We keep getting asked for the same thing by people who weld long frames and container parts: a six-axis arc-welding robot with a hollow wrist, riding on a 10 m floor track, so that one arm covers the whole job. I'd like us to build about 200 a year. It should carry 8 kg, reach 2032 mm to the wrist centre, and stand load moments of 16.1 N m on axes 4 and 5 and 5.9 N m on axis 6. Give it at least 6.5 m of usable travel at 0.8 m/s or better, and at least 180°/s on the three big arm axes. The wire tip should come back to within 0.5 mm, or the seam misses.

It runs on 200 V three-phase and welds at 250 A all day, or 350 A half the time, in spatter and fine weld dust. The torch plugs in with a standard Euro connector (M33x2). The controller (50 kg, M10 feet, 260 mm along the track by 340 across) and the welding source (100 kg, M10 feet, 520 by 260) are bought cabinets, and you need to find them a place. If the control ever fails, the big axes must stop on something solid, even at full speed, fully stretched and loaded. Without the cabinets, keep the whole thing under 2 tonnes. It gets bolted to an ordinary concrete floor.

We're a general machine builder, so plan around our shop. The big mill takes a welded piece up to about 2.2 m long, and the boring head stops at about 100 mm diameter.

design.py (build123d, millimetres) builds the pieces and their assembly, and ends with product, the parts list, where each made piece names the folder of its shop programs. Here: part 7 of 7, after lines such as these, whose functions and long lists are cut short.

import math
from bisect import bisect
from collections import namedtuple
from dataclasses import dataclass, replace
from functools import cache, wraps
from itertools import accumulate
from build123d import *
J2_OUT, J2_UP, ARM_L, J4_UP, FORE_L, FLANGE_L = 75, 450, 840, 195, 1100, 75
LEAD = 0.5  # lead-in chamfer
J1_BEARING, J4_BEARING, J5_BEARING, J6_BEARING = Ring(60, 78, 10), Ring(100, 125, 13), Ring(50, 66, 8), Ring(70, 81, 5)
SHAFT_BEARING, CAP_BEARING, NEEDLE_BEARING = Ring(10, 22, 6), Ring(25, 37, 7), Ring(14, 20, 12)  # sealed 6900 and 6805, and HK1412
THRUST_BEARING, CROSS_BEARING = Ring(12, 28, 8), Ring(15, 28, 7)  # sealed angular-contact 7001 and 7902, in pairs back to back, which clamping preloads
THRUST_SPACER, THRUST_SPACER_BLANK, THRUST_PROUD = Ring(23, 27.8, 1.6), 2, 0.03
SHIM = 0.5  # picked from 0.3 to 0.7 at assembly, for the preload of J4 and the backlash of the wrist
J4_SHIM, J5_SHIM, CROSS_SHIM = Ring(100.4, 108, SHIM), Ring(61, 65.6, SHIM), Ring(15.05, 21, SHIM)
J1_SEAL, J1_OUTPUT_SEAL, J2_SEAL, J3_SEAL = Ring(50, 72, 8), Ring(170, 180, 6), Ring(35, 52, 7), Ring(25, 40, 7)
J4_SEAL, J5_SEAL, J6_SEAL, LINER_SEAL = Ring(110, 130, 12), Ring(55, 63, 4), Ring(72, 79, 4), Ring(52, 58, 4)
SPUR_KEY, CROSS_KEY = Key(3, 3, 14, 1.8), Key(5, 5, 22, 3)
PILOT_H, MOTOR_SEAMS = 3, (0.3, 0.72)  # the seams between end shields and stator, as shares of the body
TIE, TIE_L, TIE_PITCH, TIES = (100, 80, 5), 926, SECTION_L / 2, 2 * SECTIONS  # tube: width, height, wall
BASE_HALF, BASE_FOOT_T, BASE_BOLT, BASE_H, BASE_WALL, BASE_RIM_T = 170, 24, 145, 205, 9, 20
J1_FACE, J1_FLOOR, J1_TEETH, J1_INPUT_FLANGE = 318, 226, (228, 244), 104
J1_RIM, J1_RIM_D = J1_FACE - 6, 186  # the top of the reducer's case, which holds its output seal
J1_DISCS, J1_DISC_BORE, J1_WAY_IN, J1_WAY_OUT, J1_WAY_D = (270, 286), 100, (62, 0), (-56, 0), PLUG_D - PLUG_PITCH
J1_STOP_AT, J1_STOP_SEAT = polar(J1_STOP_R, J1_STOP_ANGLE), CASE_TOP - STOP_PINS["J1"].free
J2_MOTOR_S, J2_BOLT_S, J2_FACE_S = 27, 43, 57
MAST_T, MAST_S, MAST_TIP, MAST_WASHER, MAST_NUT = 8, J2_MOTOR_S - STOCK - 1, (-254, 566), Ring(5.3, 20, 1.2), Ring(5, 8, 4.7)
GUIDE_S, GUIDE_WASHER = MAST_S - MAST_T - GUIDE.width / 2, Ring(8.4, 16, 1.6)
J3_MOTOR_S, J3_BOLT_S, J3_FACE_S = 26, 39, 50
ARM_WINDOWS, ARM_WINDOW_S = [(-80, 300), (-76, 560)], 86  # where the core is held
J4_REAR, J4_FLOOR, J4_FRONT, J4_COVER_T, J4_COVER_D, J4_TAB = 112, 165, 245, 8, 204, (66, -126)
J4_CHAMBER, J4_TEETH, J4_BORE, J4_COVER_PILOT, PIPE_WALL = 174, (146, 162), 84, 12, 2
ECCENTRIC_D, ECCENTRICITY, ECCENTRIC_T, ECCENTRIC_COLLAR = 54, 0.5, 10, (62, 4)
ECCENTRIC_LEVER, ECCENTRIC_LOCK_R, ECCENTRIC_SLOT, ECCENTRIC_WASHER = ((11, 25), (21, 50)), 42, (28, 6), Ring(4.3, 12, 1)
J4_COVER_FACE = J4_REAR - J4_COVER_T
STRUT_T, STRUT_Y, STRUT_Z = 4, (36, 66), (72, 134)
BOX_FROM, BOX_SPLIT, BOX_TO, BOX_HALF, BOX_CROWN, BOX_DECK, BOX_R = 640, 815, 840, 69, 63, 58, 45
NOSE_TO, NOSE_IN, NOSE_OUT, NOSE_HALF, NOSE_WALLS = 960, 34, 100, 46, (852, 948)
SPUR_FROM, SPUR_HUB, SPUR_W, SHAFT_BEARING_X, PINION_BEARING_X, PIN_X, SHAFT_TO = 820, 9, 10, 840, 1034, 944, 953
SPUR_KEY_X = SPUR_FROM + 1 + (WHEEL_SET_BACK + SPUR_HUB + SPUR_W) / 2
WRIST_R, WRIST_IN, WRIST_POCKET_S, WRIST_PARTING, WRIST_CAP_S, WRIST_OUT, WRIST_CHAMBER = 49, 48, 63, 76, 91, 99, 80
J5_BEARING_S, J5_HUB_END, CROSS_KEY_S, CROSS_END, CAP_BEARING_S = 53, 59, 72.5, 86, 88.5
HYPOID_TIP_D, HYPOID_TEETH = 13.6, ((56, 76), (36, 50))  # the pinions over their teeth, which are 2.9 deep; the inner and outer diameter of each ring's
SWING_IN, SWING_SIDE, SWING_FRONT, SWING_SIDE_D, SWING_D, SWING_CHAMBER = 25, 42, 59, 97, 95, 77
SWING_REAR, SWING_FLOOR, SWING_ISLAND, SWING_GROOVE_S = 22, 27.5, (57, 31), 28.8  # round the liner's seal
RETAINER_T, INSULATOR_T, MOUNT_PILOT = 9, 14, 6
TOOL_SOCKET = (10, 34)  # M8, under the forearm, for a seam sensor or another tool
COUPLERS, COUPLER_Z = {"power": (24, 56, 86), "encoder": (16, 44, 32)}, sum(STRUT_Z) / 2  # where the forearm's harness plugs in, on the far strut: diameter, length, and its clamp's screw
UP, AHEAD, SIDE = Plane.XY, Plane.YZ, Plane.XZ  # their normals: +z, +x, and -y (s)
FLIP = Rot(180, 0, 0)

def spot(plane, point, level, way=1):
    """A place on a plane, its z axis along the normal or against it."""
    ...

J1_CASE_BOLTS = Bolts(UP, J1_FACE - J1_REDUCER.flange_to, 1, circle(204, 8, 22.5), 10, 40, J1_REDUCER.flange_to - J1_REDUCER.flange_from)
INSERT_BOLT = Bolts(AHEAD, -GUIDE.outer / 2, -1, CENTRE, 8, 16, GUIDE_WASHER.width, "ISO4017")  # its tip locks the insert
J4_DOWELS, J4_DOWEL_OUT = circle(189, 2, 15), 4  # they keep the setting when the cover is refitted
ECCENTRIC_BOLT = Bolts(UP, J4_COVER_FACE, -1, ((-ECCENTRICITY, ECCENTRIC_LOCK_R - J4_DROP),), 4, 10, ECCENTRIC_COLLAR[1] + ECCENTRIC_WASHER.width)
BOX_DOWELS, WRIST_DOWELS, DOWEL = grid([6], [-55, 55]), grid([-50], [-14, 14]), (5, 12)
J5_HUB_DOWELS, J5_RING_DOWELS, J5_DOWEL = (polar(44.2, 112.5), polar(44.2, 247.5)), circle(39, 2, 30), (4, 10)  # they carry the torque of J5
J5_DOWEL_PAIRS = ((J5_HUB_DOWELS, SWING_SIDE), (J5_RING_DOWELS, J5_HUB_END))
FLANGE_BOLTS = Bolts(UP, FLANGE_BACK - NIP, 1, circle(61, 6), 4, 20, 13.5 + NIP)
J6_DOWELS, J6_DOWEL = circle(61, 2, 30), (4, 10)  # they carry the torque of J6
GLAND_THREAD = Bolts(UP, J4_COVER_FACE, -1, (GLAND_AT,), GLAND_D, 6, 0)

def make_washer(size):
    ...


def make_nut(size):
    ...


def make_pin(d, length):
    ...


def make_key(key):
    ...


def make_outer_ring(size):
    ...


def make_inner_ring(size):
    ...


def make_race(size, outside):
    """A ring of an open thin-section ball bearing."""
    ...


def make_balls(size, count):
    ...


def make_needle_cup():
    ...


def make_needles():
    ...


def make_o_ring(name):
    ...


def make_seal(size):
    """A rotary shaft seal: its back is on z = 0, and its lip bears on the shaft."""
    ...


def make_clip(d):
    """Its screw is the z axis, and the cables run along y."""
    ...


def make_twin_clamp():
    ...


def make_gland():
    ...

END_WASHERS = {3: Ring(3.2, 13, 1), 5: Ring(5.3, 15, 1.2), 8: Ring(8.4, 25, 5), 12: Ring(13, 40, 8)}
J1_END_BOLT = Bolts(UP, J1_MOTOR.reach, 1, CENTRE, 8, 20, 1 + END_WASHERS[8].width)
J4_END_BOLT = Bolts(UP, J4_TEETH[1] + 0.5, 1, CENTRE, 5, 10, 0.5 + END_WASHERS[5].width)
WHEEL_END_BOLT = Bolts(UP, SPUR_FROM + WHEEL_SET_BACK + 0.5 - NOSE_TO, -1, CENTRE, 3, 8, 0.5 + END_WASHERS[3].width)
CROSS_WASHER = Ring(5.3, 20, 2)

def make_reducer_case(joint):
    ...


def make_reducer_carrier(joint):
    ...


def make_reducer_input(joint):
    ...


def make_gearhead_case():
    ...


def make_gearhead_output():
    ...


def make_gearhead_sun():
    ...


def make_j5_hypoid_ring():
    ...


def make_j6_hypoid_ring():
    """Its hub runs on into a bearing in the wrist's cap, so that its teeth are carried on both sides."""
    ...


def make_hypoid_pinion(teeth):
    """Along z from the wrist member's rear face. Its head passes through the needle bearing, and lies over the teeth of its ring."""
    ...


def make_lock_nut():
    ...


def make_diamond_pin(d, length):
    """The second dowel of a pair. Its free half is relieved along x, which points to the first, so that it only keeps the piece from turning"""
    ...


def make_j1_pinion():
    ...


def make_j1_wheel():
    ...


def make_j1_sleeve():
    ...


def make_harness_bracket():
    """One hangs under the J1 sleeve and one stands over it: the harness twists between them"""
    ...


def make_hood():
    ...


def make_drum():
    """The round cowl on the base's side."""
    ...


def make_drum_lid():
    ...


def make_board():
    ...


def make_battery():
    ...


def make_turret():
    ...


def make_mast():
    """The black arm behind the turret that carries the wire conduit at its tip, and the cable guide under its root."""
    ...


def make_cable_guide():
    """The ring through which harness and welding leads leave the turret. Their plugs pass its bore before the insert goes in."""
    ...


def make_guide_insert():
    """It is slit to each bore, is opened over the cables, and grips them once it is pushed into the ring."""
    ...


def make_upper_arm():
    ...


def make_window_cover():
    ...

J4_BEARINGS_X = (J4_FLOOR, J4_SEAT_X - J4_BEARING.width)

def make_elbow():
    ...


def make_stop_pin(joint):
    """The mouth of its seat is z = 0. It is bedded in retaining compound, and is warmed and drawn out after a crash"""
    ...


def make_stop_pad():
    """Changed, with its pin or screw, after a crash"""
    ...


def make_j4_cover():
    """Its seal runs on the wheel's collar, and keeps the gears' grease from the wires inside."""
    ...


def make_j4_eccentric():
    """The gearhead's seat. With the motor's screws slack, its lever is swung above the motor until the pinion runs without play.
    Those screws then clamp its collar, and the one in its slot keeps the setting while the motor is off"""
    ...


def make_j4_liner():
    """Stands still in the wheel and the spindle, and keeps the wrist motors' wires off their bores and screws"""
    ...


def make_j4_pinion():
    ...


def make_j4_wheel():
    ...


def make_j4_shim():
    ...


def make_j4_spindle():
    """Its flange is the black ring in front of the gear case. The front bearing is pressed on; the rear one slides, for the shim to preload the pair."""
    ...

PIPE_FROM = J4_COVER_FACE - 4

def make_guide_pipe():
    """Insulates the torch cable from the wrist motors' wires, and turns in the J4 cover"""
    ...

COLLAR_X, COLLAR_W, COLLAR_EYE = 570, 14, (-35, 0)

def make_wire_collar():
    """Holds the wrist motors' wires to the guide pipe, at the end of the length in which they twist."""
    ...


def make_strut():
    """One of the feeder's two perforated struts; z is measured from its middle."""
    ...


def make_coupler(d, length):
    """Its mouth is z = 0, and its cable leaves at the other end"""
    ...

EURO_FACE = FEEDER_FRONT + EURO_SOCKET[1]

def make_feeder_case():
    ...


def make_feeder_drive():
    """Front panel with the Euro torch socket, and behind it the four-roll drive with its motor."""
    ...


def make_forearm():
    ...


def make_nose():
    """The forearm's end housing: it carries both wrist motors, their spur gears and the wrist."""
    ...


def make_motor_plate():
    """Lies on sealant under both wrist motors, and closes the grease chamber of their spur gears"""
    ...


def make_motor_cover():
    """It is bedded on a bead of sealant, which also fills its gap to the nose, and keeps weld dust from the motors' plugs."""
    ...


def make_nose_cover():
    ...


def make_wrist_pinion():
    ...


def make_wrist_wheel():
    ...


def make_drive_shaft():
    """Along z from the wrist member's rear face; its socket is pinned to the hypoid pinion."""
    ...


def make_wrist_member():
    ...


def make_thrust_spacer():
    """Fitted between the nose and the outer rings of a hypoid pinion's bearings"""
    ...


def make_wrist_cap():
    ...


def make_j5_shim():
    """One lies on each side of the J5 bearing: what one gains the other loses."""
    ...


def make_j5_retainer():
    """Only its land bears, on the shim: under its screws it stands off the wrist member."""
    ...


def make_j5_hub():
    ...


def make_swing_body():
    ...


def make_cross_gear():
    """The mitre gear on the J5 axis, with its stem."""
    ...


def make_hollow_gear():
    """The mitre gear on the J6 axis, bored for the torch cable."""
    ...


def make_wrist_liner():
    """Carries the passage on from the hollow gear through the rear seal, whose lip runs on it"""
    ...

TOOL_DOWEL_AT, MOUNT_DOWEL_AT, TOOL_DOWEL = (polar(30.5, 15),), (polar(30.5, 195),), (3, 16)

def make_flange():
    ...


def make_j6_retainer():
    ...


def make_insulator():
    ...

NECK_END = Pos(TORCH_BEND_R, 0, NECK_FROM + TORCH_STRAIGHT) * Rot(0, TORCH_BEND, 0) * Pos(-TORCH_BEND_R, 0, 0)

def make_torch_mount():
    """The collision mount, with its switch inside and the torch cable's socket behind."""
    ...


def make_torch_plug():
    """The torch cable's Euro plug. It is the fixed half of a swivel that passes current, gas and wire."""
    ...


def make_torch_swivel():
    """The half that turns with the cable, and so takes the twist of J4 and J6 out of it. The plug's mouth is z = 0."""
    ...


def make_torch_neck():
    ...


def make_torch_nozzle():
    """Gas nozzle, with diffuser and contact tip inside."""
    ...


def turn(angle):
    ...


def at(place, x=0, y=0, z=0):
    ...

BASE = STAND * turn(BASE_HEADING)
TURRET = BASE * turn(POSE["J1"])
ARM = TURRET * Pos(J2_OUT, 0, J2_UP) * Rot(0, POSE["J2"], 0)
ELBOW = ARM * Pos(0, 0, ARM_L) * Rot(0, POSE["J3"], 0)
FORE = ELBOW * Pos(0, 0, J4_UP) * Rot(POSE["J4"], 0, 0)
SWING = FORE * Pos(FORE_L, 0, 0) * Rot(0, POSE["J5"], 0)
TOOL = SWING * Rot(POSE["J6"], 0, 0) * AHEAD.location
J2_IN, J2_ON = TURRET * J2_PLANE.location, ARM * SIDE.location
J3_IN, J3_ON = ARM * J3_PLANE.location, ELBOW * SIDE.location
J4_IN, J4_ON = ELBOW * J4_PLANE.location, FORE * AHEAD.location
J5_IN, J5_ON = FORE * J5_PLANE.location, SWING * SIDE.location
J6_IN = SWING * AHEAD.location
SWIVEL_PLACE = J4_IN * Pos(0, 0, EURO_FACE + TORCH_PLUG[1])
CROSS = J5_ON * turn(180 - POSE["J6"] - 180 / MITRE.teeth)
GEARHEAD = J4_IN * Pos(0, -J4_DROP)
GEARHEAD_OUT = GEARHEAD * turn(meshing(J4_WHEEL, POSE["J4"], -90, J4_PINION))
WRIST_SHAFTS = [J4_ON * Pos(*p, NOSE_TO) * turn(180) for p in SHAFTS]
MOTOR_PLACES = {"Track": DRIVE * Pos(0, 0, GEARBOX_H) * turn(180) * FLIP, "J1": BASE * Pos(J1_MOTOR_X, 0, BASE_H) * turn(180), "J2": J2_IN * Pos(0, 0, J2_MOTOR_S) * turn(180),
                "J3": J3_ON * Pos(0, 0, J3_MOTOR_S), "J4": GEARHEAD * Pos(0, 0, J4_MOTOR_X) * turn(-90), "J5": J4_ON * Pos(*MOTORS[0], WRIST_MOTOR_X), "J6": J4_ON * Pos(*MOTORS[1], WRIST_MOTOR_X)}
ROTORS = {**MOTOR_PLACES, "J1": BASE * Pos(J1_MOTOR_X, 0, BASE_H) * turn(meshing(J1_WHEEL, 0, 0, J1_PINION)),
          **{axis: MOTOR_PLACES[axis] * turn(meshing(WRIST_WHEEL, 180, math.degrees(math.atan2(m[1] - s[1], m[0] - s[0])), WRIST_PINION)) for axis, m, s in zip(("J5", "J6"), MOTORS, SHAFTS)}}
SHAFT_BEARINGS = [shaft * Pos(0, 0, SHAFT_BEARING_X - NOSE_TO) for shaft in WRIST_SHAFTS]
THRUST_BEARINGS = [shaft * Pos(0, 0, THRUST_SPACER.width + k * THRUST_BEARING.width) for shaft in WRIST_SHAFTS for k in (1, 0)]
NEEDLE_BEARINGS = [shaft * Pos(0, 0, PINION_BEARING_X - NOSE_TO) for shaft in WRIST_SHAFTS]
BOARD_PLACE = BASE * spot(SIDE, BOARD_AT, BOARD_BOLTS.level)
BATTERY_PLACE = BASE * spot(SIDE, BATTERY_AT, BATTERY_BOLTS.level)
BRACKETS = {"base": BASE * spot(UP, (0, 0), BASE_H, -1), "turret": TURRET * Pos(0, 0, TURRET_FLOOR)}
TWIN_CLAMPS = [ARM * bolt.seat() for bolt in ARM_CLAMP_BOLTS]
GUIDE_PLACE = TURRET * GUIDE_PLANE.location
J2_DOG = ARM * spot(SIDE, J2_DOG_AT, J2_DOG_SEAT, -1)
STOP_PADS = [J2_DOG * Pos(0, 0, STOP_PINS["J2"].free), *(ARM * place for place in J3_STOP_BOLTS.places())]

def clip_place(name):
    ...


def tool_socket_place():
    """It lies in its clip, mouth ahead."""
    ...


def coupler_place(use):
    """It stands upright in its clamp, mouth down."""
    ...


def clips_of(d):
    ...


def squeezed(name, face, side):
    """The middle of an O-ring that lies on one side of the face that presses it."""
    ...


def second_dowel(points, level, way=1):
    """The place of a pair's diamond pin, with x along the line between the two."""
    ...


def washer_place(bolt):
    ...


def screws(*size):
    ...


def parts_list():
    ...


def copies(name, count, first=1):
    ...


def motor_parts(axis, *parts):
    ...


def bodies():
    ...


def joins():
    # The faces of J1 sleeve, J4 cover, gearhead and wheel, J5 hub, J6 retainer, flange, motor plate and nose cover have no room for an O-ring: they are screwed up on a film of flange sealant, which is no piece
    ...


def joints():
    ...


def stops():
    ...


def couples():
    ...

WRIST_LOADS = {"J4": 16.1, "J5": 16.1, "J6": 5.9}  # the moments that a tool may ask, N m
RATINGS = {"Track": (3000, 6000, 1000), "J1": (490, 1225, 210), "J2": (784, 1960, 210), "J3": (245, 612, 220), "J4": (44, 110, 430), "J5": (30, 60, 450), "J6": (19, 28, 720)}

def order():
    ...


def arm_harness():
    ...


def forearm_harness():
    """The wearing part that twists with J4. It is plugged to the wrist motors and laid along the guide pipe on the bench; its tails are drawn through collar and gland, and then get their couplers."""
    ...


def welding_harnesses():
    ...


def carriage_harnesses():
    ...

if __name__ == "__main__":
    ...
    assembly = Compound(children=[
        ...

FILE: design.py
        BASE * make_hood(),  # Hood-1
        BASE * make_drum(),  # Drum-1
        BASE * make_drum_lid(),  # Drum lid-1
        BOARD_PLACE * make_board(),  # Board-1
        BATTERY_PLACE * make_battery(),  # Battery-1
        ROTORS["J1"] * Pos(0, 0, J1_TEETH[0] - 1 - BASE_H) * make_j1_pinion(),  # J1 pinion-1
        ROTORS["J1"] * washer_place(J1_END_BOLT) * make_washer(END_WASHERS[8]),  # End washer M8-1
        BASE * make_j1_wheel(),  # J1 wheel-1
        BASE * Pos(0, 0, J1_FLOOR - J1_BEARING.width) * make_race(J1_BEARING, True),  # J1 bearing outer ring-1
        BASE * Pos(0, 0, J1_FLOOR - J1_BEARING.width) * make_race(J1_BEARING, False),  # J1 bearing inner ring-1
        BASE * Pos(0, 0, J1_FLOOR - J1_BEARING.width) * make_balls(J1_BEARING, 28),  # J1 bearing balls-1
        BASE * Pos(0, 0, BASE_H + 1) * make_seal(J1_SEAL),  # J1 seal-1
        BASE * squeezed("J1", J1_CASE_BOLTS.level, -1) * make_o_ring("J1"),  # J1 O-ring-1
        MOTOR_PLACES["J1"] * squeezed("J1 motor", PILOT_H, 1) * make_o_ring("J1 motor"),  # J1 motor O-ring-1
        BASE * make_reducer_case("J1"),  # J1 reducer case-1
        TURRET * make_reducer_carrier("J1"),  # J1 reducer carrier-1
        BASE * make_reducer_input("J1"),  # J1 reducer input-1
        BASE * Pos(0, 0, J1_RIM - LEAD) * FLIP * make_seal(J1_OUTPUT_SEAL),  # J1 reducer seal-1
        TURRET * Pos(*J1_WAY_OUT) * squeezed("J1 outlet", J1_FACE, 1) * make_o_ring("J1 outlet"),  # J1 outlet O-ring-1
        TURRET * make_j1_sleeve(),  # J1 sleeve-1
        TURRET * make_turret(),  # Turret-1
        TURRET * make_mast(),  # Mast-1
        TURRET * spot(SIDE, MAST_TIP, MAST_S) * make_washer(MAST_WASHER),  # Mast washer-1
        TURRET * spot(SIDE, MAST_TIP, MAST_S + MAST_WASHER.width) * make_nut(MAST_NUT),  # Mast nut-1

        GUIDE_PLACE * make_cable_guide(),  # Cable guide-1
        GUIDE_PLACE * make_guide_insert(),  # Guide insert-1
        GUIDE_PLACE * INSERT_BOLT.seat() * make_washer(GUIDE_WASHER),  # Guide washer-1
        J2_ON * make_reducer_case("J2"),  # J2 reducer case-1
        J2_IN * make_reducer_carrier("J2"),  # J2 reducer carrier-1
        J2_IN * turn(180) * make_reducer_input("J2"),  # J2 reducer input-1
        J2_IN * Pos(0, 0, J2_FACE_S - J2_SEAL.width - 1) * make_seal(J2_SEAL),  # J2 seal-1
        J2_IN * squeezed("J2", J2_FACE_S, -1) * make_o_ring("J2"),  # J2 O-ring-1
        ARM * make_upper_arm(),  # Upper arm-1
        *[ARM * spot(SIDE, p, ARM_WINDOW_S, -1) * make_window_cover() for p in ARM_WINDOWS],  # Window cover
        J3_IN * make_reducer_case("J3"),  # J3 reducer case-1
        J3_ON * make_reducer_carrier("J3"),  # J3 reducer carrier-1
        J3_ON * make_reducer_input("J3"),  # J3 reducer input-1
        J3_ON * Pos(0, 0, J3_FACE_S - J3_SEAL.width - 1) * make_seal(J3_SEAL),  # J3 seal-1
        J3_ON * squeezed("J3", J3_FACE_S, -1) * make_o_ring("J3"),  # J3 O-ring-1
        ELBOW * make_elbow(),  # Elbow-1
        BASE * Pos(*J1_STOP_AT, J1_STOP_SEAT) * make_stop_pin("J1"),  # J1 stop pin-1
        J2_DOG * make_stop_pin("J2"),  # J2 stop pin-1
        *[place * make_stop_pad() for place in STOP_PADS],  # Stop pad
        GEARHEAD * Pos(-ECCENTRICITY, 0, J4_COVER_FACE) * make_j4_eccentric(),  # J4 eccentric-1
        J4_IN * ECCENTRIC_BOLT.places()[0] * FLIP * make_washer(ECCENTRIC_WASHER),  # Eccentric washer-1
        J4_IN * Pos(*J4_DOWELS[0], J4_REAR - J4_DOWEL_OUT) * make_pin(*DOWEL),  # J4 dowel-1
        J4_IN * second_dowel(J4_DOWELS, J4_REAR - J4_DOWEL_OUT + DOWEL[1], -1) * make_diamond_pin(*DOWEL),  # J4 diamond pin-1
        J4_IN * make_j4_liner(),  # J4 liner-1
        coupler_place("power") * make_coupler(*COUPLERS["power"][:2]),  # Power coupler-1
        coupler_place("encoder") * make_coupler(*COUPLERS["encoder"][:2]),  # Encoder coupler-1
        tool_socket_place() * make_coupler(*TOOL_SOCKET),  # Tool socket-1
        J4_IN * make_j4_cover(),  # J4 cover-1
        GEARHEAD * make_gearhead_case(),  # J4 gearhead case-1
        GEARHEAD_OUT * make_gearhead_output(),  # J4 gearhead output-1
        GEARHEAD * turn(-90) * make_gearhead_sun(),  # J4 gearhead sun-1
        GEARHEAD_OUT * Pos(0, 0, J4_TEETH[0] - 1) * make_j4_pinion(),  # J4 pinion-1
        GEARHEAD_OUT * washer_place(J4_END_BOLT) * make_washer(END_WASHERS[5]),  # End washer M5-1
        J4_ON * make_j4_wheel(),  # J4 wheel-1
        J4_ON * make_j4_spindle(),  # J4 spindle-1
        *[J4_IN * Pos(0, 0, x) * make_race(J4_BEARING, True) for x in J4_BEARINGS_X],  # J4 bearing outer ring
        *[J4_ON * Pos(0, 0, x) * make_race(J4_BEARING, False) for x in J4_BEARINGS_X],  # J4 bearing inner ring
        *[J4_IN * Pos(0, 0, x) * make_balls(J4_BEARING, 33) for x in J4_BEARINGS_X],  # J4 bearing balls
        *[J4_IN * place * make_seal(J4_SEAL) for place in (Pos(0, 0, J4_FRONT - LEAD) * FLIP, Pos(0, 0, J4_REAR))],  # J4 seal
        J4_ON * Pos(0, 0, J4_FLOOR - SHIM) * make_j4_shim(),  # J4 shim-1
        *[ELBOW * Pos(0, 0, sum(STRUT_Z) / 2) * Rot(angle, 0, 0) * make_strut() for angle in (0, 180)],  # Strut
        ELBOW * make_feeder_case(),  # Feeder case-1
        ELBOW * make_feeder_drive(),  # Feeder drive-1
        J4_IN * Pos(0, 0, EURO_FACE) * make_torch_plug(),  # Torch plug-1
        SWIVEL_PLACE * make_torch_swivel(),  # Torch swivel-1
        FORE * make_forearm(),  # Forearm-1
        J4_ON * Pos(0, 0, PIPE_FROM) * make_guide_pipe(),  # Guide pipe-1
        J4_ON * Pos(0, 0, COLLAR_X - COLLAR_W / 2) * make_wire_collar(),  # Wire collar-1
        FORE * make_nose(),  # Nose-1
        FORE * make_motor_plate(),  # Motor plate-1
        FORE * make_motor_cover(),  # Motor cover-1
        FORE * make_nose_cover(),  # Nose cover-1
        J4_ON * Pos(*BOX_DOWELS[0], BOX_SPLIT - DOWEL[1] / 2) * make_pin(*DOWEL),  # Dowel-1
        J4_ON * Pos(*WRIST_DOWELS[0], NOSE_TO - DOWEL[1] / 2) * make_pin(*DOWEL),  # Dowel-2
        J4_ON * second_dowel(BOX_DOWELS, BOX_SPLIT - DOWEL[1] / 2) * make_diamond_pin(*DOWEL),  # Forearm diamond pin-1
        J4_ON * second_dowel(WRIST_DOWELS, NOSE_TO + DOWEL[1] / 2, -1) * make_diamond_pin(*DOWEL),  # Forearm diamond pin-2
        *[ROTORS[axis] * Pos(0, 0, SPUR_FROM - BOX_SPLIT) * make_wrist_pinion() for axis in ("J5", "J6")],  # Wrist pinion
        *[shaft * Pos(0, 0, SPUR_FROM - NOSE_TO) * make_wrist_wheel() for shaft in WRIST_SHAFTS],  # Wrist wheel
        *[shaft * make_drive_shaft() for shaft in WRIST_SHAFTS],  # Drive shaft
        *[shaft * spot(AHEAD, (0, PIN_X - NOSE_TO), -TOOL_DOWEL[1] / 2) * make_pin(*TOOL_DOWEL) for shaft in WRIST_SHAFTS],  # Pin
        *[place * make_outer_ring(SHAFT_BEARING) for place in SHAFT_BEARINGS],  # Shaft bearing outer ring
        *[place * make_inner_ring(SHAFT_BEARING) for place in SHAFT_BEARINGS],  # Shaft bearing inner ring
        *[shaft * spot(AHEAD, (0, SPUR_KEY_X - NOSE_TO), SHAFT_BEARING.bore / 2 - SPUR_KEY.depth) * turn(90) * make_key(SPUR_KEY) for shaft in WRIST_SHAFTS],  # Spur key
        *[shaft * washer_place(WHEEL_END_BOLT) * make_washer(END_WASHERS[3]) for shaft in WRIST_SHAFTS],  # End washer M3
        *[place * make_outer_ring(THRUST_BEARING) for place in THRUST_BEARINGS],  # Thrust bearing outer ring
        *[place * make_inner_ring(THRUST_BEARING) for place in THRUST_BEARINGS],  # Thrust bearing inner ring
        *[shaft * make_thrust_spacer() for shaft in WRIST_SHAFTS],  # Thrust spacer
        *[shaft * Pos(0, 0, THRUST_SPACER.width) * make_lock_nut() for shaft in WRIST_SHAFTS],  # Lock nut
        *[place * make_needle_cup() for place in NEEDLE_BEARINGS],  # Needle bearing cup
        *[place * make_needles() for place in NEEDLE_BEARINGS],  # Needle bearing needles
        WRIST_SHAFTS[0] * make_hypoid_pinion(HYPOID_TEETH[0]),  # J5 hypoid pinion-1
        WRIST_SHAFTS[1] * make_hypoid_pinion(HYPOID_TEETH[1]),  # J6 hypoid pinion-1
        FORE * make_wrist_member(),  # Wrist member-1
        J5_IN * make_wrist_cap(),  # Wrist cap-1
        J5_IN * squeezed("Cap", WRIST_CAP_S, -1) * make_o_ring("Cap"),  # Cap O-ring-1
        *[J5_IN * Pos(0, 0, s) * make_j5_shim() for s in (J5_BEARING_S - SHIM, J5_BEARING_S + J5_BEARING.width)],  # J5 shim
        J5_IN * make_j5_retainer(),  # J5 retainer-1
        J5_IN * Pos(0, 0, J5_BEARING_S) * make_outer_ring(J5_BEARING),  # J5 bearing outer ring-1
        J5_ON * Pos(0, 0, J5_BEARING_S) * make_inner_ring(J5_BEARING),  # J5 bearing inner ring-1
        J5_IN * Pos(0, 0, WRIST_IN + LEAD) * make_seal(J5_SEAL),  # J5 seal-1
        J5_ON * make_j5_hub(),  # J5 hub-1
        *[J5_ON * Pos(*p, s - J5_DOWEL[1] / 2) * make_pin(*J5_DOWEL) for (p, _), s in J5_DOWEL_PAIRS],  # J5 dowel
        *[J5_ON * second_dowel(points, s - J5_DOWEL[1] / 2) * make_diamond_pin(*J5_DOWEL) for points, s in J5_DOWEL_PAIRS],  # J5 diamond pin
        J5_ON * make_j5_hypoid_ring(),  # J5 hypoid ring-1
        SWING * make_swing_body(),  # Swing body-1
        *[J5_ON * Pos(0, 0, J5_HUB_END - k * CROSS_BEARING.width) * make_outer_ring(CROSS_BEARING) for k in (2, 1)],  # Cross bearing outer ring
        *[CROSS * Pos(0, 0, J5_HUB_END - k * CROSS_BEARING.width) * make_inner_ring(CROSS_BEARING) for k in (2, 1)],  # Cross bearing inner ring
        CROSS * make_cross_gear(),  # Cross gear-1
        *[CROSS * turn(angle) * spot(AHEAD, (0, CROSS_KEY_S), CROSS_BEARING.bore / 2 - CROSS_KEY.depth) * turn(90) * make_key(CROSS_KEY) for angle in (0, 180)],  # Key
        *[CROSS * Pos(0, 0, s) * make_washer(CROSS_SHIM) for s in (J5_HUB_END - 2 * CROSS_BEARING.width - SHIM, J5_HUB_END)],  # Cross shim
        CROSS * make_j6_hypoid_ring(),  # J6 hypoid ring-1
        CROSS * Pos(0, 0, CROSS_END) * make_washer(CROSS_WASHER),  # Cross washer-1
        J5_IN * Pos(0, 0, CAP_BEARING_S) * make_outer_ring(CAP_BEARING),  # Cap bearing outer ring-1
        CROSS * Pos(0, 0, CAP_BEARING_S) * make_inner_ring(CAP_BEARING),  # Cap bearing inner ring-1
        J6_IN * Pos(0, 0, SWING_FLOOR - LINER_SEAL.width) * make_seal(LINER_SEAL),  # Liner seal-1
        TOOL * make_hollow_gear(),  # Hollow gear-1
        TOOL * make_wrist_liner(),  # Wrist liner-1
        J6_IN * Pos(0, 0, SWING_FRONT - J6_BEARING.width) * make_outer_ring(J6_BEARING),  # J6 bearing outer ring-1
        TOOL * Pos(0, 0, SWING_FRONT - J6_BEARING.width) * make_inner_ring(J6_BEARING),  # J6 bearing inner ring-1
        J6_IN * make_j6_retainer(),  # J6 retainer-1
        J6_IN * Pos(0, 0, SWING_FRONT + RETAINER_T - LEAD) * FLIP * make_seal(J6_SEAL),  # J6 seal-1
        *[TOOL * Pos(*p, FLANGE_BOLTS.level - J6_DOWEL[1] / 2) * make_pin(*J6_DOWEL) for p in J6_DOWELS],  # J6 dowel
        TOOL * make_flange(),  # Flange-1
        TOOL * Pos(*TOOL_DOWEL_AT[0], FLANGE_L - 5) * make_pin(*TOOL_DOWEL),  # Pin-3
        TOOL * make_insulator(),  # Insulator-1
        TOOL * make_torch_mount(),  # Torch mount-1
        TOOL * make_torch_neck(),  # Torch neck-1
        TOOL * NECK_END * make_torch_nozzle(),  # Torch nozzle-1
        *[place * make_harness_bracket() for place in BRACKETS.values()],  # Harness bracket
        *[clip_place(name) * make_clip(4) for name in clips_of(4)],  # Loop clamp 4
        *[clip_place(name) * make_clip(10) for name in clips_of(10)],  # Loop clamp 10
        *[clip_place(name) * make_clip(12) for name in clips_of(12)],  # Loop clamp 12
        *[clip_place(name) * make_clip(16) for name in clips_of(16)],  # Loop clamp 16
        *[clip_place(name) * make_clip(18) for name in clips_of(18)],  # Loop clamp 18
        *[clip_place(name) * make_clip(24) for name in clips_of(24)],  # Loop clamp 24
        *[clip_place(name) * make_clip(32) for name in clips_of(32)],  # Loop clamp 32
        *[place * make_twin_clamp() for place in TWIN_CLAMPS],  # Twin clamp
        J4_IN * GLAND_THREAD.places()[0] * make_gland(),  # Gland-1
        *screws("DIN906", 8, 8),  # Grease plug 8x8
        *screws("DIN906", 12, 10),  # Grease plug 12x10
        *screws("ISO10642", 3, 8),  # Countersunk screw M3x8
        *screws("ISO10642", 4, 10),  # Countersunk screw M4x10
        *screws("ISO10642", 4, 16),  # Countersunk screw M4x16
        *screws("ISO10642", 5, 16),  # Countersunk screw M5x16
        *screws("ISO10642", 5, 20),  # Countersunk screw M5x20
        *screws("ISO4017", 8, 16),  # Hexagon bolt M8x16
        *screws("ISO4017", 16, 45),  # Hexagon bolt M16x45
        *screws("ISO4026", 4, 5),  # Set screw M4x5
        *screws("ISO4762", 3, 8),  # Cap screw M3x8
        *screws("ISO4762", 3, 12),  # Cap screw M3x12
        *screws("ISO4762", 4, 8),  # Cap screw M4x8
        *screws("ISO4762", 4, 10),  # Cap screw M4x10
        *screws("ISO4762", 4, 12),  # Cap screw M4x12
        *screws("ISO4762", 4, 16),  # Cap screw M4x16
        *screws("ISO4762", 4, 20),  # Cap screw M4x20
        *screws("ISO4762", 4, 25),  # Cap screw M4x25
        *screws("ISO4762", 4, 30),  # Cap screw M4x30
        *screws("ISO4762", 5, 6),  # Cap screw M5x6
        *screws("ISO4762", 5, 8),  # Cap screw M5x8
        *screws("ISO4762", 5, 10),  # Cap screw M5x10
        *screws("ISO4762", 5, 12),  # Cap screw M5x12
        *screws("ISO4762", 5, 14),  # Cap screw M5x14
        *screws("ISO4762", 5, 16),  # Cap screw M5x16
        *screws("ISO4762", 5, 20),  # Cap screw M5x20
        *screws("ISO4762", 5, 30),  # Cap screw M5x30
        *screws("ISO4762", 6, 10),  # Cap screw M6x10
        *screws("ISO4762", 6, 12),  # Cap screw M6x12
        *screws("ISO4762", 6, 16),  # Cap screw M6x16
        *screws("ISO4762", 6, 20),  # Cap screw M6x20
        *screws("ISO4762", 6, 25),  # Cap screw M6x25
        *screws("ISO4762", 6, 40),  # Cap screw M6x40
        *screws("ISO4762", 6, 45),  # Cap screw M6x45
        *screws("ISO4762", 6, 50),  # Cap screw M6x50
        *screws("ISO4762", 8, 12),  # Cap screw M8x12
        *screws("ISO4762", 8, 20),  # Cap screw M8x20
        *screws("ISO4762", 8, 25),  # Cap screw M8x25
        *screws("ISO4762", 8, 30),  # Cap screw M8x30
        *screws("ISO4762", 8, 35),  # Cap screw M8x35
        *screws("ISO4762", 10, 20),  # Cap screw M10x20
        *screws("ISO4762", 10, 25),  # Cap screw M10x25
        *screws("ISO4762", 10, 30),  # Cap screw M10x30
        *screws("ISO4762", 10, 35),  # Cap screw M10x35
        *screws("ISO4762", 10, 40),  # Cap screw M10x40
        *screws("ISO4762", 12, 20),  # Cap screw M12x20
        *screws("ISO4762", 12, 30),  # Cap screw M12x30
        *screws("ISO4762", 12, 35),  # Cap screw M12x35
        *screws("ISO4762", 16, 25),  # Cap screw M16x25
        *screws("ISO4762", 16, 40),  # Cap screw M16x40
        *screws("TAPPING", 2.9, 9.5),  # Tapping screw 2.9x9.5
        *screws("TAPPING", 4.2, 16),  # Tapping screw 4.2x16
    ])

    product = {
        "name": "Hollow-wrist welding robot, 8 kg, 2032 mm, on a 10 m floor track",
        "yearly": 200,
        "pieces": parts_list(),
        "bodies": bodies(),
        "joins": joins(),
        "joints": joints(),
        "couples": couples(),
        "stops": stops(),
        "drives": [{"joint": axis, "by": motor_parts(axis, "stator", "rotor"), "rated": rated, "peak": peak, "speed": speed, "brake": True, **({"with": "J5"} if axis == "J6" else {})}
                   for axis, (rated, peak, speed) in RATINGS.items()],
        "tools": [{"on": "Flange-1", "at": at(TOOL, z=FLANGE_L), "payload_kg": 8}],
        "order": order(),
        "harnesses": [arm_harness(), forearm_harness(), *carriage_harnesses(), *welding_harnesses()],
        "show": [{"move": {"Track": 600}, "seconds": 2, "steady": True},
                 {"move": {"J2": -22, "J3": -20, "J5": -35}, "seconds": 0.8},
                 {"move": {"Track": -100, "J1": -55, "J2": -5, "J3": -45, "J4": -110, "J5": -145, "J6": 160}, "seconds": 1.6},
                 {"move": {"Track": -600, "J1": 0, "J2": 0, "J3": 0, "J4": 0, "J5": 0, "J6": 0}, "seconds": 1.6},
                 {"move": {"Track": 0}, "seconds": 2, "steady": True}],
        "stands": False,
        "mounted": copies("Foot", 2 * TIES),
        # The arm's 180 kg, with an estimate of 10 kg for feeder and torch and 1,590 kg for track, carriage and platform.
        "spec": {"grams": 1780000, "volts": 200, "loads": [{"joint": axis, "newton_metres": load} for axis, load in WRIST_LOADS.items()]},
    }
